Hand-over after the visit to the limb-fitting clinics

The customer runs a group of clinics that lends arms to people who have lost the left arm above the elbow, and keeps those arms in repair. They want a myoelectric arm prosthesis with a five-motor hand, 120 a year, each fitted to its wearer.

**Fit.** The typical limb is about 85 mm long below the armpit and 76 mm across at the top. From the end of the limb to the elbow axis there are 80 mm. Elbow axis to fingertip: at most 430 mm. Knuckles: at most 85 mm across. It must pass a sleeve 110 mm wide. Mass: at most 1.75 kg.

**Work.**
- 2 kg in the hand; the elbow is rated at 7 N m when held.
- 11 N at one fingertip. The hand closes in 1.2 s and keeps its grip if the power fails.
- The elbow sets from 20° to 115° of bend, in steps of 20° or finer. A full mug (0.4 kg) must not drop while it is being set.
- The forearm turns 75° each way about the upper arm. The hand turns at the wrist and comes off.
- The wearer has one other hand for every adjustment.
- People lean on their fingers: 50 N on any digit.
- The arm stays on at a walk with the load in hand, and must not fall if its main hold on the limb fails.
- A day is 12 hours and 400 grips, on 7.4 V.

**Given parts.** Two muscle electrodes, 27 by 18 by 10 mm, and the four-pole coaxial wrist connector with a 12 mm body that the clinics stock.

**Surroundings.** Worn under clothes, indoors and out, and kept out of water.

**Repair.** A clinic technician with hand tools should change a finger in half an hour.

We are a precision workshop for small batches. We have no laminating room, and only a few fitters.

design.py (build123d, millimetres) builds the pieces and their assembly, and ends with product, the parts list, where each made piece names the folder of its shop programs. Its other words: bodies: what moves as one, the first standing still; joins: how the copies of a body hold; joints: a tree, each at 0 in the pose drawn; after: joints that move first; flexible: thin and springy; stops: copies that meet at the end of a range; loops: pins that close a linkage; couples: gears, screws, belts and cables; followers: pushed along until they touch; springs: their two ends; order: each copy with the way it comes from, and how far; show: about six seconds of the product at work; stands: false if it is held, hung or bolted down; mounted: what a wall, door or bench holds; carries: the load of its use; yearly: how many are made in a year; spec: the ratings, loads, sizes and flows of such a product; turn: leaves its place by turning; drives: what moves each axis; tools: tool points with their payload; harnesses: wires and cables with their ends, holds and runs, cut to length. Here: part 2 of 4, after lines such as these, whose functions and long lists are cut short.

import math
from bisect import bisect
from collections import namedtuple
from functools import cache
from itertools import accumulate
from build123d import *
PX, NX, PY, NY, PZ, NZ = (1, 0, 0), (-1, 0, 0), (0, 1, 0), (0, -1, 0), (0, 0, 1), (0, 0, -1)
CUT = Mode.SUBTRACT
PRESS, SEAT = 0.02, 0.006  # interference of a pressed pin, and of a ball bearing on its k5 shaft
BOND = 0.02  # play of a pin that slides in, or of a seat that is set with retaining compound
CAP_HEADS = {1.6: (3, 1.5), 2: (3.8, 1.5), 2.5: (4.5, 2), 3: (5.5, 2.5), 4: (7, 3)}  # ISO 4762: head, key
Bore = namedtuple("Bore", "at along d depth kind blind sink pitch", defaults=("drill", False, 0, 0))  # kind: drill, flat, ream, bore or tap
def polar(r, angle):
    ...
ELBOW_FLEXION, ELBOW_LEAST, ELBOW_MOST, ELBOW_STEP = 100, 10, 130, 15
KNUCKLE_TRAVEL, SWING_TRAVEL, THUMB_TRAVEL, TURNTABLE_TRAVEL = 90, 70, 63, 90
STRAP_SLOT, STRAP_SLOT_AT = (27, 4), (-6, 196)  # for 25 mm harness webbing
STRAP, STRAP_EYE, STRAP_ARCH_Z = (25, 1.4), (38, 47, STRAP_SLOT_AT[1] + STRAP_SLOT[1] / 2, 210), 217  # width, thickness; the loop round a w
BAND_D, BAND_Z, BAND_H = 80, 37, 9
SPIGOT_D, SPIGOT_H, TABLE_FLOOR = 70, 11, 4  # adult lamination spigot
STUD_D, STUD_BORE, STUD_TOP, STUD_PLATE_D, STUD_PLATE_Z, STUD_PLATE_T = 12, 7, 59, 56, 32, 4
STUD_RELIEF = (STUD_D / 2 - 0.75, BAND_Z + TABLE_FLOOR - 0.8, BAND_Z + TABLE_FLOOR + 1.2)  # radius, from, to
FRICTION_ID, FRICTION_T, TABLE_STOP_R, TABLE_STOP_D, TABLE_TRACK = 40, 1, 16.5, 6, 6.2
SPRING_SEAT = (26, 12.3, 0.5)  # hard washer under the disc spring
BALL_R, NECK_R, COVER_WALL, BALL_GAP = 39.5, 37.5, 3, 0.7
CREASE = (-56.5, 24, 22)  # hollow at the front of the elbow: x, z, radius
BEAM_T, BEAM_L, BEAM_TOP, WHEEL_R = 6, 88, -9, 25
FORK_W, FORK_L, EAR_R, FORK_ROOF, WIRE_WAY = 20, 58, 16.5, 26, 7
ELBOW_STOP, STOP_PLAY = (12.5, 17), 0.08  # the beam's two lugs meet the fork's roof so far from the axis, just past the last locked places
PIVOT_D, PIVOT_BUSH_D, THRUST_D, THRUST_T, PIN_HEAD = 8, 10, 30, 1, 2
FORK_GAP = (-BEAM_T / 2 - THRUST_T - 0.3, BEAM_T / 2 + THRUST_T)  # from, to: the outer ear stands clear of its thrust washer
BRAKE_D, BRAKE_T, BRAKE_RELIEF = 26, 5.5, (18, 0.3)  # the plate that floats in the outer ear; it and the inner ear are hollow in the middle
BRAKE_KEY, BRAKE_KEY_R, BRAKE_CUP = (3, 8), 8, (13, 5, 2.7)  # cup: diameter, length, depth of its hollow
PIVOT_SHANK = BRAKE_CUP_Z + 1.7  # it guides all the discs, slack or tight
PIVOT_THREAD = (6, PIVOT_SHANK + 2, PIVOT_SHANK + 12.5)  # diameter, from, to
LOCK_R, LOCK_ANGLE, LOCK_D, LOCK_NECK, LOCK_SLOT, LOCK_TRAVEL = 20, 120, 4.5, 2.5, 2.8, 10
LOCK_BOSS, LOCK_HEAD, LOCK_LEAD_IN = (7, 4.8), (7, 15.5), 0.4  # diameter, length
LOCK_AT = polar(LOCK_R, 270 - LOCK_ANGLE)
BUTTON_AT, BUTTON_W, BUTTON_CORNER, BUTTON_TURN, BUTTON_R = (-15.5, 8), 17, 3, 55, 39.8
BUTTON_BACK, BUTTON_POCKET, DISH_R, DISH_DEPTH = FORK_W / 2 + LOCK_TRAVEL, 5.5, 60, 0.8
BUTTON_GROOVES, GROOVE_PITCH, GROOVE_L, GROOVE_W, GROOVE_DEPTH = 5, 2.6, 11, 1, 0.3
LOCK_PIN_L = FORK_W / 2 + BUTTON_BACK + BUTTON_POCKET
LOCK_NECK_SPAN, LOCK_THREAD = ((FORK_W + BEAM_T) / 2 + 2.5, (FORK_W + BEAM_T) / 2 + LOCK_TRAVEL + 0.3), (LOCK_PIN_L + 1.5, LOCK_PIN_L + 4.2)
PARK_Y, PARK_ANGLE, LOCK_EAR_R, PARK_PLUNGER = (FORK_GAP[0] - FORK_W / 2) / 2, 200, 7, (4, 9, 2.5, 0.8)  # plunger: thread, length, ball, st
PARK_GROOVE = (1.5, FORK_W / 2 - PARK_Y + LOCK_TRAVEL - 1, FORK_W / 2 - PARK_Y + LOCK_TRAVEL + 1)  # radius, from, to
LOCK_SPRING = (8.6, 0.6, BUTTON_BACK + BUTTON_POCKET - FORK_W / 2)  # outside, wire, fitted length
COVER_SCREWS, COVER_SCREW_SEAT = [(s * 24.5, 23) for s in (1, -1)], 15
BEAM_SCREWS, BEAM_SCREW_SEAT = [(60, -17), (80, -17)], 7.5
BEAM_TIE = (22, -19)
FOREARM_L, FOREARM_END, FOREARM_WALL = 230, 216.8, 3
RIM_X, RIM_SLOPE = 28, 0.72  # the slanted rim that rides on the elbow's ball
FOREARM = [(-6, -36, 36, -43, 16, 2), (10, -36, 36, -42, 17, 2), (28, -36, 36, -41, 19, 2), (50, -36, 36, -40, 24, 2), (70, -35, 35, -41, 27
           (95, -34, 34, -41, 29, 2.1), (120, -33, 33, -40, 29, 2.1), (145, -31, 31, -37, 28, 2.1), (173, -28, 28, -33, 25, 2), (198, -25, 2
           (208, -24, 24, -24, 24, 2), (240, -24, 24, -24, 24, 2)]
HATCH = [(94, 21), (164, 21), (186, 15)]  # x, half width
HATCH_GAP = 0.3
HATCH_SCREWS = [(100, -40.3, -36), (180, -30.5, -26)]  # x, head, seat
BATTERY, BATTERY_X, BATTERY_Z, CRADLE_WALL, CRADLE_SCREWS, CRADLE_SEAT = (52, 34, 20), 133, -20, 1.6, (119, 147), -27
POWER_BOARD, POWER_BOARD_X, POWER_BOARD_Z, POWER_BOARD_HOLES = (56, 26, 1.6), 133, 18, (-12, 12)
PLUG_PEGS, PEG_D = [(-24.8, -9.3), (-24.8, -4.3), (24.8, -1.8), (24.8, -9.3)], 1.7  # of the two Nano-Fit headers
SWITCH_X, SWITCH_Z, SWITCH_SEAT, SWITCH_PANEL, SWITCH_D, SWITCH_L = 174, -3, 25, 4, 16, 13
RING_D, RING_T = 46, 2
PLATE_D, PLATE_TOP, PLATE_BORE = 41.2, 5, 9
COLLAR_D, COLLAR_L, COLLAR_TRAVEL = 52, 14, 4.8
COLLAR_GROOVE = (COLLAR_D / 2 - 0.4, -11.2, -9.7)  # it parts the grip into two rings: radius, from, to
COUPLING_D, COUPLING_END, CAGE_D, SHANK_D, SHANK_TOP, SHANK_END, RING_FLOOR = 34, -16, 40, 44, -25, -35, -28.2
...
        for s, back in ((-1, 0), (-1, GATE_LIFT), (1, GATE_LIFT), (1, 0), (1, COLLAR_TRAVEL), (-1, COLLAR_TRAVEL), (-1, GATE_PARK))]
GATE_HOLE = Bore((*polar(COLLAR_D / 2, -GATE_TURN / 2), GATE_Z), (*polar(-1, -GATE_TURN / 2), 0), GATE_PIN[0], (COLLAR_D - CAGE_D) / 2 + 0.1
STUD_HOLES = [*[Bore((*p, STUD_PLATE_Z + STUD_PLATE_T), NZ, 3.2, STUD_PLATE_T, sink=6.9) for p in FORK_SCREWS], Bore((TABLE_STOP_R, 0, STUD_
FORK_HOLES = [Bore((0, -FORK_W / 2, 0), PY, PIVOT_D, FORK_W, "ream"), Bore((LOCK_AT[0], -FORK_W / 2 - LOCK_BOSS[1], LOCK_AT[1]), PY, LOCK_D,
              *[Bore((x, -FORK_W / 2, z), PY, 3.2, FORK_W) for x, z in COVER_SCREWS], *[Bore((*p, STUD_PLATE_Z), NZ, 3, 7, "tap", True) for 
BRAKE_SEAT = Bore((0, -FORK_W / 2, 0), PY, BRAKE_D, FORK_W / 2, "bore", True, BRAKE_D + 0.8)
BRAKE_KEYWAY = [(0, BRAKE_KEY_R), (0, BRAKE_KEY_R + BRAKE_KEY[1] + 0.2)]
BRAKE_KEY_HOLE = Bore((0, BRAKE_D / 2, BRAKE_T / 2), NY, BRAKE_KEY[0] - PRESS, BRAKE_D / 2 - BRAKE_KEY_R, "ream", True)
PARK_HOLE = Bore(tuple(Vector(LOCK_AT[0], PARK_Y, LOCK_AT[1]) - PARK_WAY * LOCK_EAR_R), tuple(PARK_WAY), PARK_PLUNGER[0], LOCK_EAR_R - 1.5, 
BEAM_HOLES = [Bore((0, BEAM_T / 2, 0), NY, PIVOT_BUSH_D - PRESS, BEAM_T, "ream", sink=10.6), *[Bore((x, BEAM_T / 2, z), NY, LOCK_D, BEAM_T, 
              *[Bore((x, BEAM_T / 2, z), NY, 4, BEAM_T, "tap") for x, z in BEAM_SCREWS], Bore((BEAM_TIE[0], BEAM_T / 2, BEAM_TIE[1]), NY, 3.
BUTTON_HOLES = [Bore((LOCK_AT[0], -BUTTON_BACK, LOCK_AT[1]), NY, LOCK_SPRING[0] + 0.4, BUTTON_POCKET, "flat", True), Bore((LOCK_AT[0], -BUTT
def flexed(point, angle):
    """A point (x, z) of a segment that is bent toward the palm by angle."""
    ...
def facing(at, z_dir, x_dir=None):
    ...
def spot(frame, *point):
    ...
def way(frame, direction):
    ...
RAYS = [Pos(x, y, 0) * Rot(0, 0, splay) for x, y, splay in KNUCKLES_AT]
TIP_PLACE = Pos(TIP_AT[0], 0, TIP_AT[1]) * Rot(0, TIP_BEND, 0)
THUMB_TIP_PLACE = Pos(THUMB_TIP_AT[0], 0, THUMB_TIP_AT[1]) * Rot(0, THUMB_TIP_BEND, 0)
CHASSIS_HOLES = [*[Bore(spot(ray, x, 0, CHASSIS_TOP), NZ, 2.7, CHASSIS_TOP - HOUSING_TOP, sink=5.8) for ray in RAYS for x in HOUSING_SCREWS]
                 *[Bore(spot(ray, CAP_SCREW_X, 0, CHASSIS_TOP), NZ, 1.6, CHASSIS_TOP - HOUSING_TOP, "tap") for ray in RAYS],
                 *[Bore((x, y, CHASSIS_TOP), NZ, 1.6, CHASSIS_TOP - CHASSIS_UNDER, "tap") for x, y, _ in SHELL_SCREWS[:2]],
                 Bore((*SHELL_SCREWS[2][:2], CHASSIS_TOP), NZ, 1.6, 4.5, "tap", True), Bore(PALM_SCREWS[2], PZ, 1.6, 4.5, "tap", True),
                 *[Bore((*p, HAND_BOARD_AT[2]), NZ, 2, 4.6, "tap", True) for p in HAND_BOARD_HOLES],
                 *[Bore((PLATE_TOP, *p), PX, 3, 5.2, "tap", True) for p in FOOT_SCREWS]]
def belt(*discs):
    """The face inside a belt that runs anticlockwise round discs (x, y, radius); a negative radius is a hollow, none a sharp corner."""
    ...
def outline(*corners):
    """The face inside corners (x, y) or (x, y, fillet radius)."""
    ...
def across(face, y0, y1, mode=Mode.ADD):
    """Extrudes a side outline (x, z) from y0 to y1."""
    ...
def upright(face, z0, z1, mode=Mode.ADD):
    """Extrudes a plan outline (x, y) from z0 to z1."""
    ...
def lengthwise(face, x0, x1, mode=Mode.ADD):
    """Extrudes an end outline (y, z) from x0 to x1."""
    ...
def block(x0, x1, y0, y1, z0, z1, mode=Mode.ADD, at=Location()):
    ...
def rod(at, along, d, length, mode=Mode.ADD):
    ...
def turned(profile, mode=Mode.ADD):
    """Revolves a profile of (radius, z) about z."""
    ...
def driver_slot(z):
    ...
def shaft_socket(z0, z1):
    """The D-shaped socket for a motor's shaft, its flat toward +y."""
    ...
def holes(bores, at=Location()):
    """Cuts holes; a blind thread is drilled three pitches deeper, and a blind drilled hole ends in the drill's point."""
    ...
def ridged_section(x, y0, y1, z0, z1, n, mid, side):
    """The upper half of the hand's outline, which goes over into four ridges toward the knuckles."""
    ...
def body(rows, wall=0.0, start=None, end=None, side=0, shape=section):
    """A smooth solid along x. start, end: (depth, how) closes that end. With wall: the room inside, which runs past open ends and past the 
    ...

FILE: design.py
def make_shoulder_strap():  # it hangs both wings from the shoulder, and carries the arm if the suction is lost
    (wide, thick), (x0, x1, z0, z1) = STRAP, STRAP_EYE
    near, far = (STRAP_SLOT_AT[0] + s * wide / 2 for s in (-1, 1))
    with BuildPart() as strap:
        rod((0, near, STRAP_ARCH_Z), PY, 2 * (x1 + thick), wide)
        rod((0, near, STRAP_ARCH_Z), PY, 2 * x1, wide, CUT)
        block(-60, 60, near, far, 0, STRAP_ARCH_Z, CUT)
        loop = outline((x0 - thick, z0 - thick, 1 + thick), (x1 + thick, z0 - thick, 1 + thick), (x1 + thick, STRAP_ARCH_Z), (x1, STRAP_ARCH_Z), (x0 - thick, z1 + thick, 3 + thick))
        eye = outline((x0, z0, 1), (x1, z0, 1), (x1, STRAP_ARCH_Z - 2), (x0, z1, 3))
        for face, mode in ((loop, Mode.ADD), (eye, CUT)):
            across(face, near, far, mode)
            across(face.mirror(Plane.YZ), near, far, mode)
    return strap.part


def turntable_profile():
    floor, shoulder, top, inside = BAND_Z + TABLE_FLOOR, BAND_Z + BAND_H, BAND_Z + BAND_H + SPIGOT_H, SPIGOT_D / 2 - 2.5
    return [(STUD_D / 2, BAND_Z + 0.5), (STUD_D / 2 + 0.5, BAND_Z), (BAND_D / 2 - 0.8, BAND_Z), (BAND_D / 2, BAND_Z + 0.8), (BAND_D / 2, shoulder - 1), (BAND_D / 2 - 1, shoulder),
            (SPIGOT_D / 2, shoulder), (SPIGOT_D / 2, top - 0.8), (SPIGOT_D / 2 - 0.8, top), (inside, top), (inside, floor), (STUD_D / 2, floor)]


def make_turntable():
    with BuildPart() as table:
        turned(turntable_profile())
        with BuildSketch(Plane.XY.offset(BAND_Z)):  # the stop pin's track
            SlotArc(Edge.make_circle(TABLE_STOP_R, start_angle=-TURNTABLE_TRAVEL, end_angle=TURNTABLE_TRAVEL), TABLE_TRACK)
        extrude(amount=TABLE_FLOOR, mode=CUT)
    return table.part


def stud_profile():
    face, r, (neck, near, far) = STUD_PLATE_Z + STUD_PLATE_T, STUD_D / 2, STUD_RELIEF
    return [(STUD_BORE / 2, STUD_PLATE_Z + 1), (STUD_BORE / 2 + 1, STUD_PLATE_Z), (STUD_PLATE_D / 2 - 0.4, STUD_PLATE_Z), (STUD_PLATE_D / 2, STUD_PLATE_Z + 0.4), (STUD_PLATE_D / 2, face - 0.4),
            (STUD_PLATE_D / 2 - 0.4, face), (r - 0.03, face), (r - 0.03, near), (neck, near), (neck, far), (r, far), (r, STUD_TOP - 0.8), (r - 0.8, STUD_TOP),
            (STUD_BORE / 2 + 0.6, STUD_TOP), (STUD_BORE / 2, STUD_TOP - 0.6)]


def make_stud_plate():
    with BuildPart() as stud:
        turned(stud_profile())
        holes(STUD_HOLES)
    return stud.part


def make_ring(outside, inside, length):
    with BuildPart() as ring:
        with BuildSketch():
            Circle(outside / 2)
            Circle(inside / 2, mode=CUT)
        extrude(amount=length)
    return ring.part


def make_coil(outside, wire, length):
    return make_ring(outside, outside - 2 * wire, length)


def make_lock_spring():
    return make_coil(*LOCK_SPRING)


def make_collar_spring():
    return make_coil(*COLLAR_SPRING)


def make_swing_spring():
    return make_coil(*SWING_SPRING)


def make_return_spring(finger):
    """One spring in all four fingers, each drawn as far as its finger stretches it."""
    length, r = FINGERS[finger].spring_length, (SPRING_D - SPRING_WIRE) / 2
    with BuildPart() as spring:
        add(Pos(0, 0, 1.5 * r) * make_coil(SPRING_D, SPRING_WIRE, length - 3 * r))
        with BuildSketch(Plane.XZ):
            with Locations((0, r), (0, length - r)):
                Circle(r + SPRING_WIRE / 2)
                Circle(r - SPRING_WIRE / 2, mode=CUT)
        extrude(amount=SPRING_WIRE / 2, both=True)
    return spring.part


def make_seat_washer():
    return make_ring(*SPRING_SEAT)


def make_friction_ring():
    return make_ring(STUD_PLATE_D, FRICTION_ID, FRICTION_T)


# Elbow
def make_elbow_fork():
    lobes = [(x, z, FORK_L / 2 - COVER_SCREWS[0][0]) for x, z in COVER_SCREWS]
    with BuildPart() as fork:
        across(belt((0, 0, EAR_R), lobes[0], *[(x, STUD_PLATE_Z) for x, _ in COVER_SCREWS], lobes[1], (*LOCK_AT, LOCK_EAR_R)), -FORK_W / 2, FORK_W / 2)
        rod((LOCK_AT[0], -FORK_W / 2, LOCK_AT[1]), NY, *LOCK_BOSS)  # guides the lock pin while its neck passes the ear
        block(-FORK_L, FORK_L, *FORK_GAP, -FORK_L, FORK_ROOF, CUT)
        holes([BRAKE_SEAT])
        across(belt(*[(*p, BRAKE_KEY[0] / 2 + BOND) for p in BRAKE_KEYWAY]), -FORK_W / 2, 0, CUT)
        rod((0, FORK_GAP[1], 0), PY, *BRAKE_RELIEF, CUT)
        upright(belt((0, 0, WIRE_WAY / 2), (0, FORK_W, WIRE_WAY / 2)), FORK_ROOF + 1, STUD_PLATE_Z, CUT)
        holes(FORK_HOLES)
        holes([PARK_HOLE, Bore((0, FORK_W / 2, 0), NY, PIVOT_D - 1, 1, sink=PIVOT_D + 0.8)])
    return fork.part


def make_forearm_beam():
    half = (WHEEL_R + BEAM_TOP) / 2
    throat = (math.sqrt((WHEEL_R + 6) ** 2 - (BEAM_TOP + 6) ** 2) + 0.1, BEAM_TOP + 6, -6)
    bent, straight = [[flexed((s * x, FORK_ROOF - STOP_PLAY), a - 90) for x in ELBOW_STOP[::-s]] for s, a in ((1, ELBOW_MOST), (-1, ELBOW_LEAST))]
    with BuildPart() as beam:
        across(belt((0, 0, WHEEL_R), (BEAM_L - half, BEAM_TOP - half, half), throat, *bent, (0, 0, WHEEL_R), *straight), -BEAM_T / 2, BEAM_T / 2)
        with BuildSketch(Plane.XZ):  # the lock pin's neck runs in this track
            SlotArc(Edge.make_circle(LOCK_R, start_angle=LOCK_ANGLE - ELBOW_MOST, end_angle=LOCK_ANGLE - ELBOW_LEAST), LOCK_SLOT)
        extrude(amount=BEAM_T, both=True, mode=CUT)
        holes(BEAM_HOLES)
    return beam.part


def make_thrust_washer():
    return make_ring(THRUST_D, PIVOT_D + 0.3, THRUST_T)


def pivot_profile():
    r, tight, end, (d, start, tip) = PIVOT_D / 2 - 0.015, PIVOT_D / 2 + PRESS, PIVOT_SHANK, PIVOT_THREAD
    return [(0, -PIN_HEAD), (5.6, -PIN_HEAD), (6, 0.4 - PIN_HEAD), (6, 0), (tight, 0), (tight, 5), (r, 5.5), (r, end - 0.4), (r - 0.4, end),
            (d / 2 - 0.7, end), (d / 2 - 0.7, start), (d / 2, start), (d / 2, tip - 0.7), (d / 2 - 0.7, tip), (0, tip)]


def make_elbow_pivot():
    with BuildPart() as pivot:
        turned(pivot_profile())
    return pivot.part


def brake_plate_profile():
    r, bore, (hollow, deep) = BRAKE_D / 2 - 0.02, PIVOT_D / 2, BRAKE_RELIEF
    return [(bore, deep + 0.3), (bore + 0.3, deep), (hollow / 2 - deep, deep), (hollow / 2, 0), (r - 0.3, 0), (r, 0.3), (r, BRAKE_T - 0.3), (r - 0.3, BRAKE_T), (bore, BRAKE_T)]


def make_brake_plate():  # it slides in the outer ear and on the pivot, so the springs' whole force reaches both thrust washers
    with BuildPart() as plate:
        turned(brake_plate_profile())
        holes([BRAKE_KEY_HOLE])
    return plate.part


def brake_cup_profile():
    (d, length, deep), hollow, hole = BRAKE_CUP, PIVOT_D / 2 + 0.05, PIVOT_THREAD[0] / 2 + 0.2
    return [(hollow, 0), (d / 2 - 0.3, 0), (d / 2, 0.3), (d / 2, length), (hole, length), (hole, deep), (hollow, deep)]


def make_brake_cup():  # it bridges the end of the pivot's shank and the thread's relief
    with BuildPart() as cup:
        turned(brake_cup_profile())
    return cup.part


def lock_pin_profile(grinding_stock=0.0):
    """Pushed right in, the pin parks on the plunger's ball and its head shows on the inner side; a tap on the head lets the spring lock it again."""
    r, (land, neck), end, (start, tip), (groove, near, far) = LOCK_D / 2 - 0.02 + grinding_stock, LOCK_NECK_SPAN, LOCK_PIN_L, LOCK_THREAD, PARK_GROOVE
    head, top, lead_in = LOCK_HEAD[0] / 2, -LOCK_HEAD[1], LOCK_LEAD_IN + grinding_stock
    return [(0, top), (head - 0.6, top), (head, top + 0.6), (head, 0), (r, 0), (r, land - lead_in), (r - lead_in, land), (LOCK_NECK / 2, land), (LOCK_NECK / 2, neck), (r - lead_in, neck), (r, neck + lead_in),
            (r, near), (groove, near), (groove, far), (r, far), (r, end - lead_in), (r - lead_in, end), (1.1, end), (1.1, start), (1.5, start), (1.5, tip - 0.4), (1.1, tip), (0, tip)]


def make_lock_pin():
    with BuildPart() as pin:
        turned(lock_pin_profile())
        driver_slot(-LOCK_HEAD[1])
    return pin.part


def dish_centre():
    face = Vector(BUTTON_AT[0], -math.sqrt(BUTTON_R**2 - BUTTON_AT[0] ** 2 - BUTTON_AT[1] ** 2), BUTTON_AT[1])
    return face.normalized() * (BUTTON_R + DISH_R - DISH_DEPTH)


def groove_floor():
    out, along = dish_centre().normalized(), Vector(PX).rotate(Axis.Y, -BUTTON_TURN)
    return Plane(out * (BUTTON_R - DISH_DEPTH - GROOVE_DEPTH), along - Vector(PY) * (along.dot(out) / out.Y), out)


def button_outline(gap=0.0):
    reach = (BUTTON_W + 2 * gap) / math.sqrt(2)
    return Pos(*BUTTON_AT) * outline(*[(*polar(reach, BUTTON_TURN + a), BUTTON_CORNER + gap) for a in range(45, 360, 90)])


def make_lock_button():
    with BuildPart() as button:
        across(button_outline(), -BUTTON_R - 1, -BUTTON_BACK)
        Sphere(BUTTON_R, mode=Mode.INTERSECT)
        with Locations(dish_centre()):
            Sphere(DISH_R, mode=CUT)
        with BuildSketch(groove_floor()):  # ribs inside a plain rim
            with GridLocations(1, GROOVE_PITCH, 1, BUTTON_GROOVES):
                SlotCenterToCenter(GROOVE_L, GROOVE_W)
        extrude(amount=2, mode=CUT)
        holes(BUTTON_HOLES)
    return button.part


def elbow_bulb(grow, top=BAND_Z - 0.4, above=()):
    """The ball of the elbow and its neck, grown by an even amount; above: more corners (radius, z)."""
    ball, waist = BALL_R + grow, polar(BALL_R + grow, 13)
    with BuildPart() as bulb:
        with BuildSketch(Plane.YZ):
            with BuildLine():
                ThreePointArc((0, -ball), polar(ball, -30), waist)
                Spline(waist, (NECK_R + grow, 20), (NECK_R + 1 + grow, top), tangents=(polar(1, 103), polar(1, 83)))
                Polyline((NECK_R + 1 + grow, top), *above, (0, above[-1][1] if above else top), (0, -ball))
            make_face()
        revolve(axis=Axis.Z)
    return bulb.part


@cache
def elbow_shell():
    outer = elbow_bulb(0).rotate(Axis.Z, -30)
    with BuildPart() as room:
        add(elbow_bulb(-COVER_WALL, STUD_PLATE_Z + 0.6).rotate(Axis.Z, -45))
        rod((0, 0, STUD_PLATE_Z), PZ, STUD_PLATE_D + 0.5, 8)  # the lip closes round the stud plate
        for x, z in COVER_SCREWS:
            for s in (1, -1):
                rod((x, s * FORK_W / 2, z), (0, s, 0), 8.4, BALL_R, CUT)
        rod((LOCK_AT[0], FORK_W / 2 + LOCK_HEAD[1] - 2, LOCK_AT[1]), PY, LOCK_HEAD[0] + 4, BALL_R, CUT)  # sleeve round the lock pin's head
        rod((CREASE[0], -BALL_R, CREASE[1]), PY, 2 * (CREASE[2] + COVER_WALL), 2 * BALL_R, CUT)
    with BuildPart() as shell:
        add(outer)
        rod((CREASE[0], -BALL_R, CREASE[1]), PY, 2 * CREASE[2], 2 * BALL_R, CUT)
        add(room.part, mode=CUT)
        bent, straight = [Rot(0, a - 90, 0) * Rot(0, 0, 180) for a in (ELBOW_MOST, ELBOW_LEAST)]
        for top, y0, y1 in ((BEAM_TOP + 0.8, -BEAM_T / 2 - 0.7, BEAM_T / 2 + 0.7), (BEAM_TIE[1] + 3, 0, BEAM_T / 2 + 5)):  # ways of the beam and of the leads
            corners = [spot(bent, 20, 0, top), spot(bent, 70, 0, top), (-70, 0, -70), spot(straight, 70, 0, -WHEEL_R - 0.8), spot(straight, 20, 0, -WHEEL_R - 0.8), (0, 0, 0)]
            across(outline(*[(x, z) for x, _, z in corners]), y0, y1, CUT)
    return shell.part


def make_outer_elbow_cover():
    with BuildPart() as cover:
        add(elbow_shell())
        block(-50, 50, 0, 50, -50, 50, CUT)
        across(button_outline(0.45), -50, -BUTTON_BACK + LOCK_TRAVEL, CUT)
        for x, z in COVER_SCREWS:
            rod((x, -FORK_W / 2, z), NY, 4, 7, CUT)
    return cover.part


def make_inner_elbow_cover():
    with BuildPart() as cover:
        add(elbow_shell())
        block(-50, 50, -50, 0, -50, 50, CUT)
        for x, z in COVER_SCREWS:
            rod((x, 0, z), PY, 3.4, 50, CUT)
            rod((x, COVER_SCREW_SEAT, z), PY, 6, 50, CUT)
        rod((LOCK_AT[0], 0, LOCK_AT[1]), PY, LOCK_HEAD[0] + 1, 50, CUT)
    return cover.part


# Forearm
def hatch_outline(gap=0.0):
    (x0, w0), (x1, w1), (x2, w2) = HATCH
    side = [(x0 - gap, w0 + gap, 4 + gap), (x1, w1 + gap, 20), (x2 + gap, w2 + gap, 4 + gap)]
    return outline(*[(x, -w, r) for x, w, r in side], *side[::-1])


@cache
def forearm_skins():
    return body(FOREARM), body(FOREARM, FOREARM_WALL)


def make_forearm_shell():
    outer, inner = forearm_skins()
    bent = Rot(0, ELBOW_MOST - 90, 0) * Rot(0, 0, 90)
    scoop, lining = [bent * elbow_bulb(g, BAND_Z - 5, [(BAND_D / 2 + g, BAND_Z - 2), (BAND_D / 2 + g, 60), (45 + g, 105)]) for g in (BALL_GAP, BALL_GAP + 2)]
    with BuildPart() as room:
        add(inner)
        add(lining, mode=CUT)
        across(outline((-40, -50), (RIM_X + 4 - 50 * RIM_SLOPE, -50), (RIM_X + 4 + 50 * RIM_SLOPE, 50), (-40, 50)), -50, 50, CUT)
        block(FOREARM_L + SHANK_END - 3, 2 * FOREARM_L, -40, 40, -40, 40, CUT)
        block(0, BEAM_L + 2.5, -BEAM_T / 2 - 3, BEAM_T / 2 + 3, -WHEEL_R - 3.5, BEAM_TOP + 3.5, CUT)  # sleeve round the beam, with its webs
        block(0, BEAM_L + 2.5, -1.5, 1.5, -50, -WHEEL_R, CUT)
        block(BEAM_SCREWS[0][0], BEAM_L + 2.5, 0, 50, BEAM_SCREWS[0][1] - 1, BEAM_SCREWS[0][1] + 1, CUT)
        for x, z in BEAM_SCREWS:
            rod((x, 0, z), NY, 11, 50, CUT)
        for (x, _, seat), s in zip(HATCH_SCREWS, (-1, 1)):
            block(*sorted((x + 7 * s, x + 10 * s)), -6, 6, -50, seat + 5, CUT)
        for x in POWER_BOARD_HOLES:
            rod((POWER_BOARD_X + x, 0, POWER_BOARD_Z), PZ, 6, 20, CUT)
        rod((SWITCH_X, SWITCH_PANEL - SWITCH_SEAT, SWITCH_Z), NY, 25, 20, CUT)
    with BuildPart() as shell:
        add(outer)
        across(outline((-40, -50), (RIM_X - 50 * RIM_SLOPE, -50), (RIM_X + 50 * RIM_SLOPE, 50), (-40, 50)), -50, 50, CUT)
        block(FOREARM_END, 2 * FOREARM_L, -40, 40, -40, 40, CUT)
        add(scoop, mode=CUT)  # room for the upper arm at full flexion
        add(room.part.solids().sort_by(SortBy.VOLUME)[-1], mode=CUT)
        rod((FOREARM_L + SHANK_END, 0, 0), PX, SHANK_D + 0.4, 30, CUT)
        rod((FOREARM_L + SHANK_END - 3.5, 0, 0), PX, SHANK_D - 5, 30, CUT)
        for z in BOND_GROOVES:
            rod((FOREARM_L + z, 0, 0), PX, SHANK_D + 2 * BOND_GROOVE[0], BOND_GROOVE[1], CUT)
        block(0, BEAM_L + 0.3, -BEAM_T / 2, BEAM_T / 2 + 0.4, -WHEEL_R - 0.2, BEAM_TOP + 0.2, CUT)
        block(10, 50, -BEAM_T / 2 - 6, -BEAM_T / 2, -WHEEL_R - 0.2, BEAM_TIE[1] + 2, CUT)  # way of the electrode leads
        for x, z in BEAM_SCREWS:
            rod((x, 0, z), NY, 4.5, BEAM_SCREW_SEAT, CUT)
            rod((x, -BEAM_SCREW_SEAT, z), NY, 7.6, 50, CUT)
        upright(hatch_outline(HATCH_GAP), -50, -15.7, CUT)
        for (x, _, seat), s in zip(HATCH_SCREWS, (-1, 1)):  # tabs for the hatch
            block(*sorted((x - 4.5 * s, x + 7 * s)), -6, 6, seat, seat + 5)
            rod((x, 0, seat), PZ, 4, 6, CUT)
        for x in POWER_BOARD_HOLES:
            rod((POWER_BOARD_X + x, 0, POWER_BOARD_Z), PZ, 1.7, 6, CUT)
        rod((SWITCH_X, 0, SWITCH_Z), NY, SWITCH_D + 0.4, 50, CUT)
        rod((SWITCH_X, -SWITCH_SEAT, SWITCH_Z), NY, SWITCH_D + 3, 20, CUT)
    return shell.part


def make_battery_hatch():
    outer, inner = forearm_skins()
    with BuildPart() as room:
        add(inner)
        for x, _, seat in HATCH_SCREWS:
            rod((x, 0, seat), NZ, 9, 20, CUT)
        for x in CRADLE_SCREWS:
            rod((x, 0, CRADLE_SEAT), NZ, 8, 30, CUT)
    with BuildPart() as hatch:
        upright(hatch_outline(), -50, -10)
        add(outer, mode=Mode.INTERSECT)
        add(room.part, mode=CUT)
        for x, head, _ in HATCH_SCREWS:
            holes([Bore((x, 0, head), PZ, 3.4, 8, sink=6.72)])
            rod((x, 0, head), NZ, 6.72, 5, CUT)
        for x in CRADLE_SCREWS:
            rod((x, 0, CRADLE_SEAT), NZ, 1.7, 6, CUT)
    return hatch.part


def make_battery_cradle():
    long, wide, high = (v + 0.6 for v in BATTERY)
    seat = CRADLE_SEAT - BATTERY_Z
    with BuildPart() as cradle:
        with BuildSketch(Plane.XY.offset(-CRADLE_WALL)):
            RectangleRounded(long + 2 * CRADLE_WALL, wide + 2 * CRADLE_WALL, 2)
        extrude(amount=high / 2)
        chamfer(cradle.faces().sort_by(Axis.Z)[0].edges(), 1.5)
        block(-long / 2, long / 2, -wide / 2, wide / 2, 0, high, CUT)
        for x in CRADLE_SCREWS:  # wells keep the screw heads off the cells
            rod((x - BATTERY_X, 0, 0), NZ, 8, -seat)
            rod((x - BATTERY_X, 0, seat + CRADLE_WALL), PZ, 4.8, -seat, CUT)
            rod((x - BATTERY_X, 0, seat), PZ, 2.4, 5, CUT)
    return cradle.part


def make_board(size, screws, pegs=()):
    with BuildPart() as board:
        with BuildSketch():
            RectangleRounded(*size[:2], BOARD_CORNER)
            with Locations(*screws):
                Circle(BOARD_HOLE / 2, mode=CUT)
        extrude(amount=size[2])
        for peg in pegs:
            rod((*peg, 0), PZ, PEG_D, size[2], CUT)
    return board.part


def make_power_board():
    return make_board(POWER_BOARD, [(x, 0) for x in POWER_BOARD_HOLES], PLUG_PEGS)


def make_hand_board():
    return make_board(HAND_BOARD, HAND_BOARD_SCREWS)


# Wrist
def lamination_profile():
    cage, bore, front, floor = CAGE_D / 2 - 0.04, COUPLING_D / 2, -RING_T / 2 - 0.1, RING_FLOOR + PLUNGER_L
    (groove, near, far), (deep, wide) = STOP_RING_GROOVE, BOND_GROOVE
    keys = [(SHANK_D / 2 - dr, z + dz) for z in BOND_GROOVES for dr, dz in ((0, 0), (deep, 0), (deep, wide), (0, wide))]
    return [(COAX_D / 2, RING_FLOOR), (SHANK_D / 2 - 2.5, RING_FLOOR), (SHANK_D / 2 - 2.5, SHANK_END), (SHANK_D / 2 - 0.6, SHANK_END), (SHANK_D / 2, SHANK_END + 0.6), *keys, (SHANK_D / 2, SHANK_TOP),
            (cage, SHANK_TOP), (cage, near), (groove, near), (groove, far), (cage, far),
            (cage, front - 0.4), (cage - 0.4, front), (bore + 0.5, front), (bore, front - 0.5), (bore, floor), (COAX_D / 2 + 1.5, floor), (COAX_D / 2 + 1.5, floor - COAX_FLANGE), (COAX_D / 2, floor - COAX_FLANGE)]

def make_lamination_ring():
    with BuildPart() as ring:
        turned(lamination_profile())
        for hole in LAMINATION_HOLES:
            holes([hole])
        for a, b in zip(GATE, GATE[1:]):  # a straight push stops in the short leg: the collar is pressed, turned, drawn back and turned into its parking notch, all with one hand
            lengthwise(belt((*a[1:], GATE_W / 2), (*b[1:], GATE_W / 2)), GATE_FLOOR, CAGE_D / 2, CUT)
    return ring.part


def collar_profile(grinding_stock=0.0):
    r, bore, front, land = COLLAR_D / 2, CAGE_D / 2, -RING_T / 2 - 0.3, STOP_RING_Z - COLLAR_LAND
    rear = front - COLLAR_L
    return [(bore - grinding_stock, land), (r - 1.8, land), (r - 1.5, land - 0.3), (r - 1.5, rear), (r - 0.8, rear), (r, rear + 0.8), (r, front - 4.2), (r - 0.9, front - 3.3), (r - 1.3, front - 3.3), (r - 1.3, front - 0.8), (r - 2.1, front),
            (bore + 1.6, front), (bore + 1.6, STOP_RING_Z), (bore + 0.5, STOP_RING_Z), (bore - grinding_stock, STOP_RING_Z - 0.5 - grinding_stock)]


def make_wrist_collar():
    with BuildPart() as collar:
        turned(collar_profile())
        add(Pos(0, 0, COLLAR_GROOVE[1]) * make_ring(COLLAR_D + 2, 2 * COLLAR_GROOVE[0], COLLAR_GROOVE[2] - COLLAR_GROOVE[1]), mode=CUT)
        holes([GATE_HOLE])
    return collar.part


def coupling_profile():
    r, face = COUPLING_D / 2 - 0.025, -RING_T / 2
    return [(COAX_D / 2, COUPLING_END), (r - 0.8, COUPLING_END), (r, COUPLING_END + 1.4), (r, face), (COAX_D / 2 + 1, face), (COAX_D / 2 + 1, face - COAX_FLANGE), (COAX_D / 2, face - COAX_FLANGE)]


def make_wrist_coupling():
    with BuildPart() as coupling:
        turned(coupling_profile())
        with Locations((0, 0, LOCK_BALL_Z)):
            Torus(LOCK_BALL_R, BALL_TRACK_R, mode=CUT)
        holes([*COUPLING_HOLES, SOCKET_NOTCH])
    return coupling.part


def wrist_plate_profile():
    r, half = RING_D / 2, RING_T / 2
    return [(PLATE_BORE / 2, -half), (r - 0.3, -half), (r, 0.3 - half), (r, half - 0.3), (r - 0.3, half), (PLATE_D / 2, half), (PLATE_D / 2, PLATE_TOP - 0.5), (PLATE_D / 2 - 0.5, PLATE_TOP), (PLATE_BORE / 2, PLATE_TOP)]


def make_wrist_plate():
    with BuildPart() as plate:
        turned(wrist_plate_profile())
        holes(WRIST_PLATE_HOLES)
    return plate.part


# Palm
def make_chassis():
    half = CHASSIS_FINGER / 2
    (out0, in0), (in1, out1) = RAILS
    lugs = [SHELL_SCREWS[2][:2], PALM_SCREWS[2][:2]]
    tips = [(*spot(ray, x, y, 0)[:2], r) for ray in RAYS for x, y, r in ((SEAM_X - 2.5, -half, 2.2), (CHASSIS_END, -half, 1), (CHASSIS_END, half, 1), (SEAM_X - 2.5, half, 2.2))]
    sides = [[(PLATE_TOP, y), (x - 2.2, y, 2.2), (x - 2.2, lug + 2.2 * s, 2), (x + 2.2, lug + 2.2 * s, 2), (x + 2.2, y, 2.2), (BAR_X, y, 3.5), (BAR_X, spot(ray, -43, s * half, 0)[1], 2)]
             for (x, lug), y, s, ray in zip(lugs, (out0, out1), (-1, 1), RAYS[::3])]
    with BuildPart() as chassis:
        upright(outline(*sides[0], *tips[1:-1], *sides[1][::-1]), FOOT_Z, CHASSIS_TOP)
        upright(outline((0, in0), (BAR_X, in0, 3.5), (BAR_X, in1, 3.5), (0, in1)), FOOT_Z, CHASSIS_TOP, CUT)  # the leads come up between the rails
        block(FOOT_X, 100, -50, 50, FOOT_Z, CHASSIS_UNDER, CUT)
        for ray, y0, y1 in zip(RAYS, (-3, -1, -1, -1), (1, 1, 1, 3)):  # seats of the drive housings
            w = HOUSING_W / 2 + 0.05
            upright(ray * outline((SEAT_X, y0 * w, 2.2), (0, y0 * w), (0, y1 * w), (SEAT_X, y1 * w, 2.2)), FOOT_Z, HOUSING_TOP, CUT)
        with BuildSketch(Plane.XY.offset(CHASSIS_TOP)):  # bosses under the board
            with Locations(*HAND_BOARD_HOLES):
                Circle(2.2)
            with Locations(*[(BOARD_REST_X, sum(rail) / 2) for rail in RAILS]):
                Circle(1.2)
        extrude(amount=HAND_BOARD_AT[2] - CHASSIS_TOP)
        upright(belt(*[(*p, SUPPLY_RELIEF[0] / 2) for p in SUPPLY_HOLES[::3]]), CHASSIS_TOP - SUPPLY_RELIEF[1], CHASSIS_TOP, CUT)
        holes(CHASSIS_HOLES)
    return chassis.part


def trim_at_seams():
    for ray, y0, y1 in zip(RAYS, (-20, -9.3, -9.3, -9.3), (9.3, 9.3, 9.3, 20)):
        block(SEAM_X - SEAM_GAP, 20, y0, y1, -30, 30, CUT, ray)


def make_back_shell():
    with BuildPart() as room:
        add(body(HAND, HAND_WALL, side=1, shape=ridged_section))
        for x, y, _ in SHELL_SCREWS:
            rod((x, y, CHASSIS_TOP), PZ, 5.2, 20, CUT)
    with BuildPart() as shell:
        add(body(HAND, side=1, shape=ridged_section))
        add(room.part, mode=CUT)
        trim_at_seams()
        for x, y, seat in SHELL_SCREWS:
            rod((x, y, CHASSIS_TOP), PZ, 1.9, 20, CUT)
            rod((x, y, seat), PZ, 3.3, 20, CUT)
    return shell.part


def make_palm_cover():
    pad_x, pad_y, pad_z = PALM_PAD_AT
    with BuildPart() as room:
        add(body(HAND, HAND_WALL, side=-1))
        block(-60, 60, -60, 60, -HAND_WALL, 20, CUT, facing(THENAR_AT, THENAR_WAY))
        for x0, x1, y in ((LUGS[0][0] - 2, LUGS[1][1] + 2, -BARREL_R), (LUGS[0][1] + 0.5, LUGS[1][0] - 0.5, 2)):
            block(x0, x1, -40, SWING_AT[0] + y, *THUMB_WELL, CUT)
        for (x, y, top), seat in zip(PALM_SCREWS, PALM_SCREW_SEATS):
            rod((x, y, top), NZ, 3.7, 30, CUT)
            rod((x, y, seat + 1.2), NZ, 5.4, 30, CUT)
    with BuildPart() as cover:
        add(body(HAND, side=-1))
        block(-60, 60, -60, 60, 0, 20, CUT, facing(THENAR_AT, THENAR_WAY))
        with BuildSketch(Plane.XY.offset(pad_z)) as seat:
            with Locations((pad_x, pad_y)):
                RectangleRounded(PALM_PAD[0] + 0.6, PALM_PAD[1] + 0.6, 3.3)
        extrude(amount=4)
        extrude(seat.sketch, amount=-4, mode=CUT)
        add(room.part, mode=CUT)
        trim_at_seams()
        for (x, y, top), seat in zip(PALM_SCREWS, PALM_SCREW_SEATS):
            rod((x, y, top), NZ, 1.9, 30, CUT)
            rod((x, y, seat), NZ, 3.3, 30, CUT)
        lengthwise(Pos(*SWING_AT) * belt((0, 0, BARREL_R + 0.2), (*polar(BRACKET_BEAM[1], BRACKET_TILT), BARREL_R + 0.2)), LUGS[0][0] - 0.5, LUGS[1][1] + 0.5, CUT)
        lengthwise(Pos(*SWING_AT) * belt((0, 0, 8.5), (-10, 5, 7.8)), LUGS[0][0] - 0.5, LUGS[1][1] + 0.5, CUT)  # window for the thumb and its lead
        rod((NOTCH_X - 0.3, *SWING_AT), PX, 2 * FLANGE_R + 0.7, LUGS[1][0] - NOTCH_X + 0.8, CUT)
    return cover.part


def make_palm_pad():
    long, wide, thick = PALM_PAD
    with BuildPart() as pad:
        with BuildSketch():
            RectangleRounded(long, wide, 3)
        extrude(amount=thick)
        with BuildSketch(Plane.XY.offset(thick)):
            with GridLocations(long / (PAD_RIBS + 0.5), 1, PAD_RIBS, 1):
                SlotOverall(wide - 18, 2, rotation=90)
        extrude(amount=0.7, taper=15)
        for x, y, _ in PALM_SCREWS[:2]:
            rod((x - PALM_PAD_AT[0], PALM_PAD_AT[1] - y, 0), PZ, 3.6, thick, CUT)
    return pad.part


def make_knuckle_cap():
    half, top = FINGER_W / 2 + 0.35, FINGER_R + 0.4
    with BuildPart() as cap:
        add(body(CAP, end=(CAP_DOME, "dome")))
        across(outline((-20, -20), (20, -20), (20, top), (4, top), (1, CAP_SKIRT, 3), (-20, CAP_SKIRT)), -12, 12, CUT)
        lengthwise(outline((-half, -20), (half, -20), (half, top, FINGER_EDGE), (-half, top, FINGER_EDGE)), CHASSIS_END - 0.3, 20, CUT)
        block(-20, 0, -HOUSING_W / 2 - 0.2, HOUSING_W / 2 + 0.2, -20, HOUSING_TOP + 0.2, CUT)
        block(-20, 0, -CHASSIS_FINGER / 2 - 0.15, CHASSIS_FINGER / 2 + 0.15, -20, CHASSIS_TOP, CUT)
        rod((CAP_SCREW_X, 0, 0), PZ, 1.8, 20, CUT)
        upright(belt((CAP_SCREW_X, 0, 1.6), (SEAM_X - 2, 0, 1.6)), CAP_SCREW_SEAT, 20, CUT)
    return cap.part


# Finger
def make_drive_housing():
    low, half, ear, (post, post_end, post_w, post_z) = SCREW_Z - NUT[2] / 2, HOUSING_W / 2, EAR_W / 2, POST
    seat = (*(a + b for a, b in zip(CRANK_AT, polar(DRIVE_LINK_R - STOP_SEAT_R, 45))), -STOP_SEAT_R)
    with BuildPart() as housing:
        across(outline((HOUSING_REAR, HOUSING_BOTTOM), (CHANNEL_END, HOUSING_BOTTOM), (CHANNEL_END + 3, low, 4), (WALL_END, low), (WALL_END, ROOF), (HOUSING_FRONT, ROOF),
                       (HOUSING_FRONT, HOUSING_TOP), (HOUSING_REAR, HOUSING_TOP)), -half, half)
        upright(outline((HOUSING_FRONT - 1, -half), (HOUSING_FRONT, -half), (HOUSING_FRONT, -ear, 1.6), (-4, -ear), (-4, ear), (HOUSING_FRONT, ear, 1.6), (HOUSING_FRONT, half), (HOUSING_FRONT - 1, half)), ROOF, HOUSING_TOP)
        across(belt((-6, ROOF), (0, ROOF), seat, STOP_NOSE, (*GROUND_AT, 2.3), (-3, HOUSING_TOP + 3.5, -3.5), (-6, HOUSING_TOP)), -ear, ear)
        upright(outline((CHANNEL_END, -CHANNEL_W / 2, 1.6), (HOUSING_FRONT, -CHANNEL_W / 2), (HOUSING_FRONT, CHANNEL_W / 2), (CHANNEL_END, CHANNEL_W / 2, 1.6)), HOUSING_BOTTOM, ROOF, CUT)
        upright(outline((-3, EAR_GAP[0], 1.6), (10, EAR_GAP[0]), (10, EAR_GAP[1]), (-3, EAR_GAP[1], 1.6)), -10, 10, CUT)
        across(outline((post, 0), (post, post_z), (post_end, post_z), (post_end, ROOF, 1.55), (post_end + 2, ROOF), (post_end + 2, 0)), -post_w / 2, post_w / 2)
        holes([*HOUSING_HOLES, POST_HOLE])
        holes([HOUSING_THREAD])
    return housing.part


def make_motor_plate():
    half, low, high = MOTOR_SCREWS / 2 + 2.4, -MOTOR_H / 2, HOUSING_TOP - SCREW_Z - 0.2
    with BuildPart() as plate:
        upright(outline((-half, low, 2), (half, low, 2), (half, 1, 5), (half - 1.1, high, 2), (1.1 - half, high, 2), (-half, 1, 5)), 0, MOTOR_PLATE_T)
        holes(MOTOR_PLATE_HOLES)
    return plate.part


def lead_screw_profile():
    r, hub, tip, (collar, wide) = SCREW_D / 2, HUB_D / 2 - 0.02, SCREW_TIP_D / 2 - 0.02, SCREW_COLLAR
    return [(0, -HUB_L), (hub - 0.3, -HUB_L), (hub, 0.3 - HUB_L), (hub, -wide), (collar / 2, -wide), (collar / 2, 0), (r + SEAT / 2, 0), (r + SEAT / 2, SCREW_BEARING[2]),
            (SCREW_RELIEF_R, SCREW_BEARING[2]), (SCREW_RELIEF_R, SCREW_NECK), (r, SCREW_NECK), (r, SCREW_END - 0.5), (r - 0.5, SCREW_END), (tip, SCREW_END), (tip, SCREW_TIP - 0.3), (tip - 0.3, SCREW_TIP), (0, SCREW_TIP)]


def make_lead_screw():  # it runs in bronze at both ends; its collar lies between the ball bearing, for the grip, and the retainer, for homing
    with BuildPart() as screw:
        turned(lead_screw_profile())
        shaft_socket(-HUB_L, SHAFT_SOCKET - HUB_L)
    return screw.part


def retainer_profile(sizes):
    r, bore, top = sizes.d / 2, sizes.bore / 2, sizes.length
    face = [(sizes.seat[0] / 2, top), (sizes.seat[0] / 2, top - sizes.seat[1])] if sizes.seat else []
    floor = face[-1][1] if face else top
    return [(bore, 0), (r, 0), (r, top - 0.4), (r - 0.4, top), *face, (bore + 0.3, floor), (bore, floor - 0.3)]


def make_retainer(sizes):
    with BuildPart() as retainer:
        turned(retainer_profile(sizes))
        driver_slot(0)
    return retainer.part


def make_finger_retainer():
    return make_retainer(FINGER_RETAINER)


def make_drive_nut():
    with BuildPart() as nut:
        with BuildSketch(Plane.XZ):
            with Locations((-NUT_SETBACK, 0)):
                RectangleRounded(NUT[0], NUT[2], 0.5)
        extrude(amount=NUT[1] / 2, both=True)
        with BuildSketch(Plane.XZ):
            Circle(TRUNNION_D / 2 - 0.02)
        extrude(amount=CHANNEL_W / 2 - 0.05, both=True)
        holes(NUT_HOLES)
    return nut.part


def make_drive_link():
    r = TRUNNION_D / 2 + 0.08
    with BuildPart() as link:
        upright(belt((0, 0, DRIVE_LINK_R + 0.2), (DRIVE_LINK_L, 0, DRIVE_LINK_R)), 0, DRIVE_LINK_T)
        upright(belt((0.08, 0, r), (FOLD_SLOT, 0, r)), 0, DRIVE_LINK_T, CUT)  # a blow folds the finger: this slot runs back over the nut's trunnion
        holes(DRIVE_LINK_HOLES)
    return link.part


def make_coupling_link():
    half, eye, end = COUPLER_W / 2, COUPLER_EYE, COUPLER_L
    with BuildPart() as link:  # hollowed where it passes the knuckle pin and the middle pin
        upright(belt((0, 0, eye), (5, -7.1, -6), (end - 5, 3.6, 6), (end, 0, eye), (end - 4.6, 3.7, -3), (end - 11, half - 9, 9), (12, half + 30, -30)), 0, COUPLER_T)
        holes(COUPLER_HOLES)
    return link.part


def bush_profile(outside, inside, length):
    return [(inside / 2, 0), (outside / 2, 0), (outside / 2, length - 0.3), (outside / 2 - 0.15, length), (inside / 2, length)]


def make_knuckle_bush():
    with BuildPart() as bush:
        turned(bush_profile(*KNUCKLE_BUSH))
    return bush.part


def make_post_bush():
    with BuildPart() as bush:
        turned(bush_profile(*POST_BUSH))
    return bush.part


def make_worm_bush():
    with BuildPart() as bush:
        turned(bush_profile(*WORM_BUSH))
    return bush.part


def make_link_sleeve():
    with BuildPart() as sleeve:
        turned(bush_profile(*LINK_SLEEVE))
    return sleeve.part


def make_link_spacer():
    with BuildPart() as spacer:
        turned(bush_profile(*LINK_SPACER))
    return spacer.part


def make_link_pin():  # as long as the ears are wide, so that the finger's cheeks keep it in both
    return make_pin(LINK_PIN, EAR_W)


def make_crank_pin():  # ground oversize, and pressed into both cheeks
    return make_pin(*CRANK_PIN)


def anchor_profile():
    r, (neck, near, far) = ANCHOR_PIN / 2, ANCHOR_NECK
    return [(0, 0), (r, 0), (r, near), (neck, near), (neck, far), (r, far), (r, ANCHOR_L - 0.2), (r - 0.2, ANCHOR_L), (0, ANCHOR_L)]


def make_anchor_pin():
    with BuildPart() as pin:
        turned(anchor_profile())
    return pin.part


def first_segment_blank():
    """The segment's outside, with the stub that is cut off its square end."""
    r = FINGER_R
    with BuildPart() as blank:
        across(belt((0, 0, r), (*CRANK_AT, CRANK_LOBE), (13, -r - 4, -4), (FIRST_L, 0, r), (FIRST_L + r + 0.1, r - 2.5, 2.5)), -FINGER_W / 2, FINGER_W / 2)
        fillet(blank.faces().filter_by(Plane.XZ).edges(), FINGER_EDGE)
    return blank.part


def make_first_segment():
    r, wide, window = FINGER_R, CHANNEL_W / 2, WINDOW_W / 2
    with BuildPart() as first:
        add(first_segment_blank())
        block(FIRST_L + r, 50, -10, 10, -10, 10, CUT)
        side = [(x, width / 2) for x, width in CHANNEL]
        upright(outline(*[(x, -y) for x, y in side], *side[::-1]), -12, r - BRIDGE_T, CUT)
        upright(outline((-10, -wide), (BRIDGE[0], -wide, 1.6), (BRIDGE[0], wide, 1.6), (-10, wide)), 0, r, CUT)
        upright(outline((BRIDGE[1], -window, 1.6), (50, -window), (50, window), (BRIDGE[1], window, 1.6)), 0, r, CUT)
        upright(belt(*[(x, SPRING_Y, SPRING_ROOM[1] / 2) for x in (BRIDGE[0] - 2, SPRING_ROOM[0])]), 0, r - BRIDGE_T + SPRING_ROOM[2], CUT)
        holes(FIRST_HOLES)
    return first.part


def make_finger_pad():
    with BuildPart() as pad:
        with BuildSketch():
            RectangleRounded(*FINGER_PAD[:2], 1)
        extrude(amount=FINGER_PAD[2])
    return pad.part


def tip_socket(place, spare=0.3):
    """The pocket for a fingertip's tang, and the way of its screw from the palm side."""
    long, wide, high = TANG
    block(-long - spare, 1, -wide / 2 - 0.2, wide / 2 + 0.2, -high / 2, high / 2 + 0.3, CUT, place)
    rod(spot(place, TIP_SCREW_X, 0, 0), way(place, NZ), 2.4, 15, CUT)
    rod(spot(place, TIP_SCREW_X, 0, TIP_SCREW_SEAT), way(place, NZ), 4.6, 15, CUT)


def make_outer_segment():
    clear, butt, rib = FINGER_R + 0.5, FINGER_R + BOND, WINDOW_W / 2 - 0.3
    with BuildPart() as outer:
        add(body(OUTER))
        block(0, 20, -20, 20, -20, 20, CUT, TIP_PLACE)
        across(outline((-5, -10), (clear + 2.4, -10), (clear, 0), (clear, STOP_SHOULDER - 0.5), (butt, STOP_SHOULDER), (butt, 9), (-5, 9)), -10, 10, CUT)
        across(belt((0, 0, TONGUE_R), (*ROCKER_AT, ROCKER_LOBE), (10, -5), (10, TONGUE_R)), -TONGUE_W / 2, TONGUE_W / 2)
        across(belt((0, FINGER_R - TONGUE_R - 0.1, TONGUE_R), (10, 0), (10, FINGER_R - 0.1)), -rib, rib)  # it fills the first segment's window
        across(outline((-8, -10), (7.6, -10), (7.6, 0.4), (-8, 2.5)), COUPLER_Y - 0.2, COUPLER_Y + COUPLER_T + 0.2, CUT)
        tip_socket(TIP_PLACE)
        holes(OUTER_HOLES)
    return outer.part


@cache
def tip_skins():
    return body(TIP, end=(TIP_DOME, "dome")), body(TIP, TIP_RUBBER, end=(TIP_DOME, "dome"))


def tang():
    long, wide, high = TANG
    with BuildPart() as tongue:
        upright(outline((-long, -wide / 2, 0.8), (1, -wide / 2), (1, wide / 2), (-long, wide / 2, 0.8)), -high / 2, high / 2)
    return tongue.part


def make_tip_core():
    with BuildPart() as core:
        add(tip_skins()[1])
        block(-5, 0, -10, 10, -10, 10, CUT)
        add(tang())
        rod(*TIP_KEY[:4], CUT)
        rod((TIP_SCREW_X, 0, -TANG[2]), PZ, 1.7, 2 * TANG[2], CUT)
    return core.part


def make_fingertip():
    with BuildPart() as tip:
        add(tip_skins()[0])
        add(tip_skins()[1], mode=CUT)
        rod(*TIP_KEY[:4])
    return tip.part


# Thumb
def make_thumb_bracket():
    r, (near, far), boss, notch, (x0, x1), (x2, x3) = BRACKET_T / 2, BRACKET_BEAM, BARREL_R + 0.4, FLANGE_R + 0.4, *LUGS
    with BuildPart() as bracket:
        upright(outline((PLATE_TOP, BRACKET_LEG[0]), (x0, BRACKET_LEG[0], 3.5), (x0, -r - 1), (x1, -r - 1), (x1, near, 1.6), (NOTCH_X - 7.5, near, 1.6), (NOTCH_X - 6, boss), (NOTCH_X, boss),
                        (NOTCH_X, notch, 1.55), (x2, notch, 1.55), (x2, -r - 1), (x3, -r - 1), (x3, far, 5), (FOOT_X, far, 2.2), (FOOT_X, BRACKET_LEG[1], 2), (PLATE_TOP, BRACKET_LEG[1])), -r, r)
        lengthwise(belt((0, 0, r), (40, -r), (40, r)), 0, 50, Mode.INTERSECT)
        holes(BRACKET_HOLES)
    return bracket.part


def make_thumb_carrier():
    half, top, lobes = BARREL_L / 2, BARREL_R + 0.1, [(*polar(DOG_R, a), FLANGE_R - DOG_R) for a in LOCK_ANGLES]
    (in0, in1), (out0, out1) = ([(*polar(r, a), DOG[0] / 2 + 0.05) for a in LOCK_ANGLES] for r in (DOG_R, 2 * DOG_R))
    with BuildPart() as carrier:
        with BuildSketch(Plane.YZ.offset(FLANGE_X)):
            SlotArc(Edge.make_circle(DOG_R, start_angle=LOCK_ANGLES[0], end_angle=LOCK_ANGLES[1]), 2 * (FLANGE_R - DOG_R))
            add(belt((0, 0, BARREL_R - 0.1), *lobes))
        extrude(amount=FLANGE_T)
        revolve(outline((FLANGE_X, 0), (half, 0), (half, FLANGE_R - FLANGE_EDGE), (half - FLANGE_EDGE - 1, FLANGE_R + 1), (FLANGE_X + FLANGE_TRACK, FLANGE_R + 1),
                        (FLANGE_X + FLANGE_TRACK, DOG_R + 1), (FLANGE_X, DOG_R + 1)), Axis.X, mode=Mode.INTERSECT)
        rod((-half, 0, 0), PX, 2 * BARREL_R, BARREL_L)
        across(belt((half, 0), (*THUMB_PIVOT, CARRIER_EAR), (THUMB_PIVOT[0] - CARRIER_EAR - 2.2, top + 2.2, -2.2), (-half, top), (-half, 0)), -CARRIER_W / 2, CARRIER_W / 2)
        block(-half, half, -WHEEL_W / 2 - 0.02, WHEEL_W / 2 + 0.02, WHEEL_FLOOR, 30, CUT)
        lengthwise(belt(in0, out0, out1, in1, (0, 0, in0[2] - DOG_R + 0.05)), FLANGE_X, FLANGE_X + FLANGE_TRACK, CUT)
        holes([*CARRIER_HOLES, MAGNET_SEAT])
        holes([SPRING_POCKET])
    return carrier.part


def tooth_gap():
    """A gap of the wheel in its middle plane, on +x: involute flanks of 20 degrees and a round root."""
    pitch = MODULE * WHEEL_TEETH / 2
    base, root, over = pitch * math.cos(math.radians(20)), pitch - 1.25 * MODULE, pitch + MODULE + 0.4
    unwound = lambda r: math.degrees(math.tan(a := math.acos(base / r)) - a)
    half = lambda r: math.degrees((WORM_LEAD / 2 + BACKLASH) / (2 * pitch)) - unwound(pitch) + unwound(r)
    radii = [root + ROOT_R + (over - root - ROOT_R) * k / 4 for k in range(5)]
    low, high = ([Vector(polar(r, s * half(r))) for r in radii] for s in (-1, 1))
    return Face(Wire([Edge.make_spline(low), Edge.make_line(low[-1], high[-1]), Edge.make_spline(high[::-1]), Edge.make_three_point_arc(high[0], (root, 0), low[0])]))

def wheel_blank():
    span, tip = SECTOR_TEETH * TOOTH_ANGLE, MODULE * (WHEEL_TEETH + 2) / 2
    with BuildPart() as blank:
        upright(belt((0, 0, WHEEL_HUB_R), (6.5, -2, -2), (2 * tip, 0), polar(2 * tip, span), (*flexed((6.5, 2), -span), -2), (*polar(WHEEL_KEY_R, -90 - WHEEL_TURN), 2.8)), -WHEEL_W / 2, WHEEL_W / 2)
        Cylinder(tip, WHEEL_W, rotation=(0, 0, 180), mode=Mode.INTERSECT)
        upright(belt(*[(*p, (WHEEL_KEY + BOND) / 2) for p in WHEEL_KEY_SLOT]), -WHEEL_W, WHEEL_W, CUT)
        holes([WHEEL_BORE])
    return blank.part


def make_worm_wheel():  # throated, so that the bronze runs in to a line of contact across the whole face
    throat, start = facing((MODULE * WHEEL_TEETH / 2 + THROAT_R, 0, 0), PY, NX), Pos(0, 0, -THROAT_LEAD / 12) * Rot(0, 0, -30)
    gap = throat * start * Solid.sweep(throat.inverse() * tooth_gap(), Wire([Edge.make_helix(THROAT_LEAD, THROAT_LEAD / 6, THROAT_R)]), is_frenet=True)
    with BuildPart() as wheel:
        add(wheel_blank())
        for k in range(SECTOR_TEETH + 1):
            add(Rot(0, 0, k * TOOTH_ANGLE) * gap, mode=CUT)
    return wheel.part


def worm_profile(grinding_stock=0.0):
    journal, hub, tip, lead_in = (WORM_THRUST[0] + SEAT) / 2 + grinding_stock, WORM_HUB / 2, WORM_D / 2 + MODULE, 0.3 + grinding_stock
    tail, nose = ([(0, end), (journal - lead_in, end), (journal, end - s * lead_in), (journal, s * WORM_THRUST_X), (hub, s * WORM_THRUST_X), (hub, s * WORM_SPAN), (tip, s * (WORM_SPAN - 0.5))]
                  for s, end in ((-1, WORM_TAIL), (1, WORM_NOSE)))
    return tail + nose[::-1]


def make_worm():
    root, over, flank = WORM_D / 2 - 1.25 * MODULE, WORM_D / 2 + MODULE + 0.2, math.tan(math.radians(20))
    gap = [(r, s * (WORM_LEAD / 4 + (r - WORM_D / 2) * flank)) for r, s in ((root, -1), (over, -1), (over, 1), (root, 1))]
    turn = Solid.sweep(Plane.XZ * outline(*gap), Wire([Edge.make_helix(WORM_LEAD, WORM_LEAD, WORM_D / 2)]), is_frenet=True)
    with BuildPart() as worm:
        add(Solid.revolve(Plane.XZ * outline(*worm_profile()), 360, Axis.Z).rotate(Axis.Z, 200))
        shaft_socket(WORM_NOSE - SHAFT_SOCKET, WORM_NOSE)
        for k in range(-3, 3):
            add(Pos(0, 0, k * WORM_LEAD) * turn, mode=CUT, clean=False)
    return worm.part


def make_worm_retainer():
    return make_retainer(WORM_RETAINER)


def frame_blank():
    half, (x0, x1) = FRAME_W / 2, FRAME_X
    with BuildPart() as blank:
        across(belt((x0, FRAME_STEP - 0.5), (0, 0, FRAME_EYE), (x1, 0), (x1, 30), (x0, 30)), -half, half)
        lengthwise(belt((-half, -10), (half, -10), (0, WORM_Z, half)), -20, 20, Mode.INTERSECT)
    return blank.part


def make_thumb_frame():
    slot = CARRIER_W / 2 + 0.05
    with BuildPart() as frame:
        add(frame_blank())
        upright(outline((-20, -slot), (FRAME_WEB, -slot, 1.6), (FRAME_WEB, slot, 1.6), (-20, slot)), -10, FRAME_STEP, CUT)
        upright(outline(*[(s * FRAME_WINDOW, t * slot, 1.6) for s, t in ((-1, -1), (1, -1), (1, 1), (-1, 1))]), -10, FRAME_ROOF, CUT)
        holes(FRAME_HOLES)
        for bore in (WORM_ROOM, WORM_SEAT, FRAME_THREAD):
            holes([bore])
    return frame.part


@cache
def thumb_hull():
    heel = (THUMB_HEEL, "flat")
    with BuildPart() as room:
        add(body(THUMB, THUMB_WALL, start=heel))
        block(THUMB_NOSE, 70, -20, 20, -20, 30, CUT)
        for x, z in THUMB_SCREWS:
            for s in (1, -1):
                rod((x, s * FRAME_W / 2, z), (0, s, 0), 5.2, 10, CUT)
        for x0, x1, z0, z1 in SADDLES:
            block(x0, x1, -20, 20, z0, z1, CUT)
        add(frame_blank())
    with BuildPart() as hull:
        add(body(THUMB, start=heel))
        block(0, 20, -20, 20, -20, 20, CUT, THUMB_TIP_PLACE)
        add(room.part, mode=CUT)
        across(outline((-20, -20), (CARRIER_EAR + 1.4, -20), (CARRIER_EAR + 1.4, -1.5), (3, -1.5), (-11, 2.2), (-11, FRAME_STEP + 1.5), (-20, FRAME_STEP + 1.5)),
               -FRAME_W / 2 - 0.3, FRAME_W / 2 + 0.3, CUT)  # for the carrier
        across(outline((-20, -20), (3, -20), (3, LEAD_NOTCH[1], 3), (-20, LEAD_NOTCH[1])), 0, FRAME_W / 2 + LEAD_NOTCH[0], CUT)
        for x, z in THUMB_SCREWS:
            rod((x, -20, z), PY, 1.9, 40, CUT)
            for s in (1, -1):
                rod((x, s * THUMB_SCREW_SEAT, z), (0, s, 0), 3.3, 10, CUT)
        tip_socket(THUMB_TIP_PLACE, THUMB_WALL)
    return hull.part


def make_thumb_shell():
    x, y, z0, z1 = COVER_TONGUE
    with BuildPart() as shell:
        add(thumb_hull())
        block(-30, THUMB_NOSE - 0.2, -30, 0, -30, 30, CUT)
        block(0, x + 0.15, -30, y + 0.1, z0 - 0.05, z1 + 0.05, CUT)
    return shell.part


def make_thumb_cover():  # its tongue ties it to the shell's nose
    x, y, z0, z1 = COVER_TONGUE
    with BuildPart() as cover:
        block(-30, THUMB_NOSE - 0.35, -30, -0.1, -30, 30)
        block(0, x, -30, y, z0, z1)
        add(thumb_hull(), mode=Mode.INTERSECT)
    return cover.part


# Bought parts
def key_socket(z, key, depth):
    upright(outline(*[polar(key / math.sqrt(3), a) for a in range(0, 360, 60)]), z - depth, z, CUT)


def make_cap_screw(d, length):
    head, key = CAP_HEADS[d]
    with BuildPart() as screw:
        turned([(0, -length), (0.38 * d, -length), (d / 2, 0.12 * d - length), (d / 2, 0), (head / 2, 0), (head / 2, 0.9 * d), (head / 2 - 0.08 * d, d), (0, d)])
        key_socket(d, key, 0.55 * d)
    return screw.part
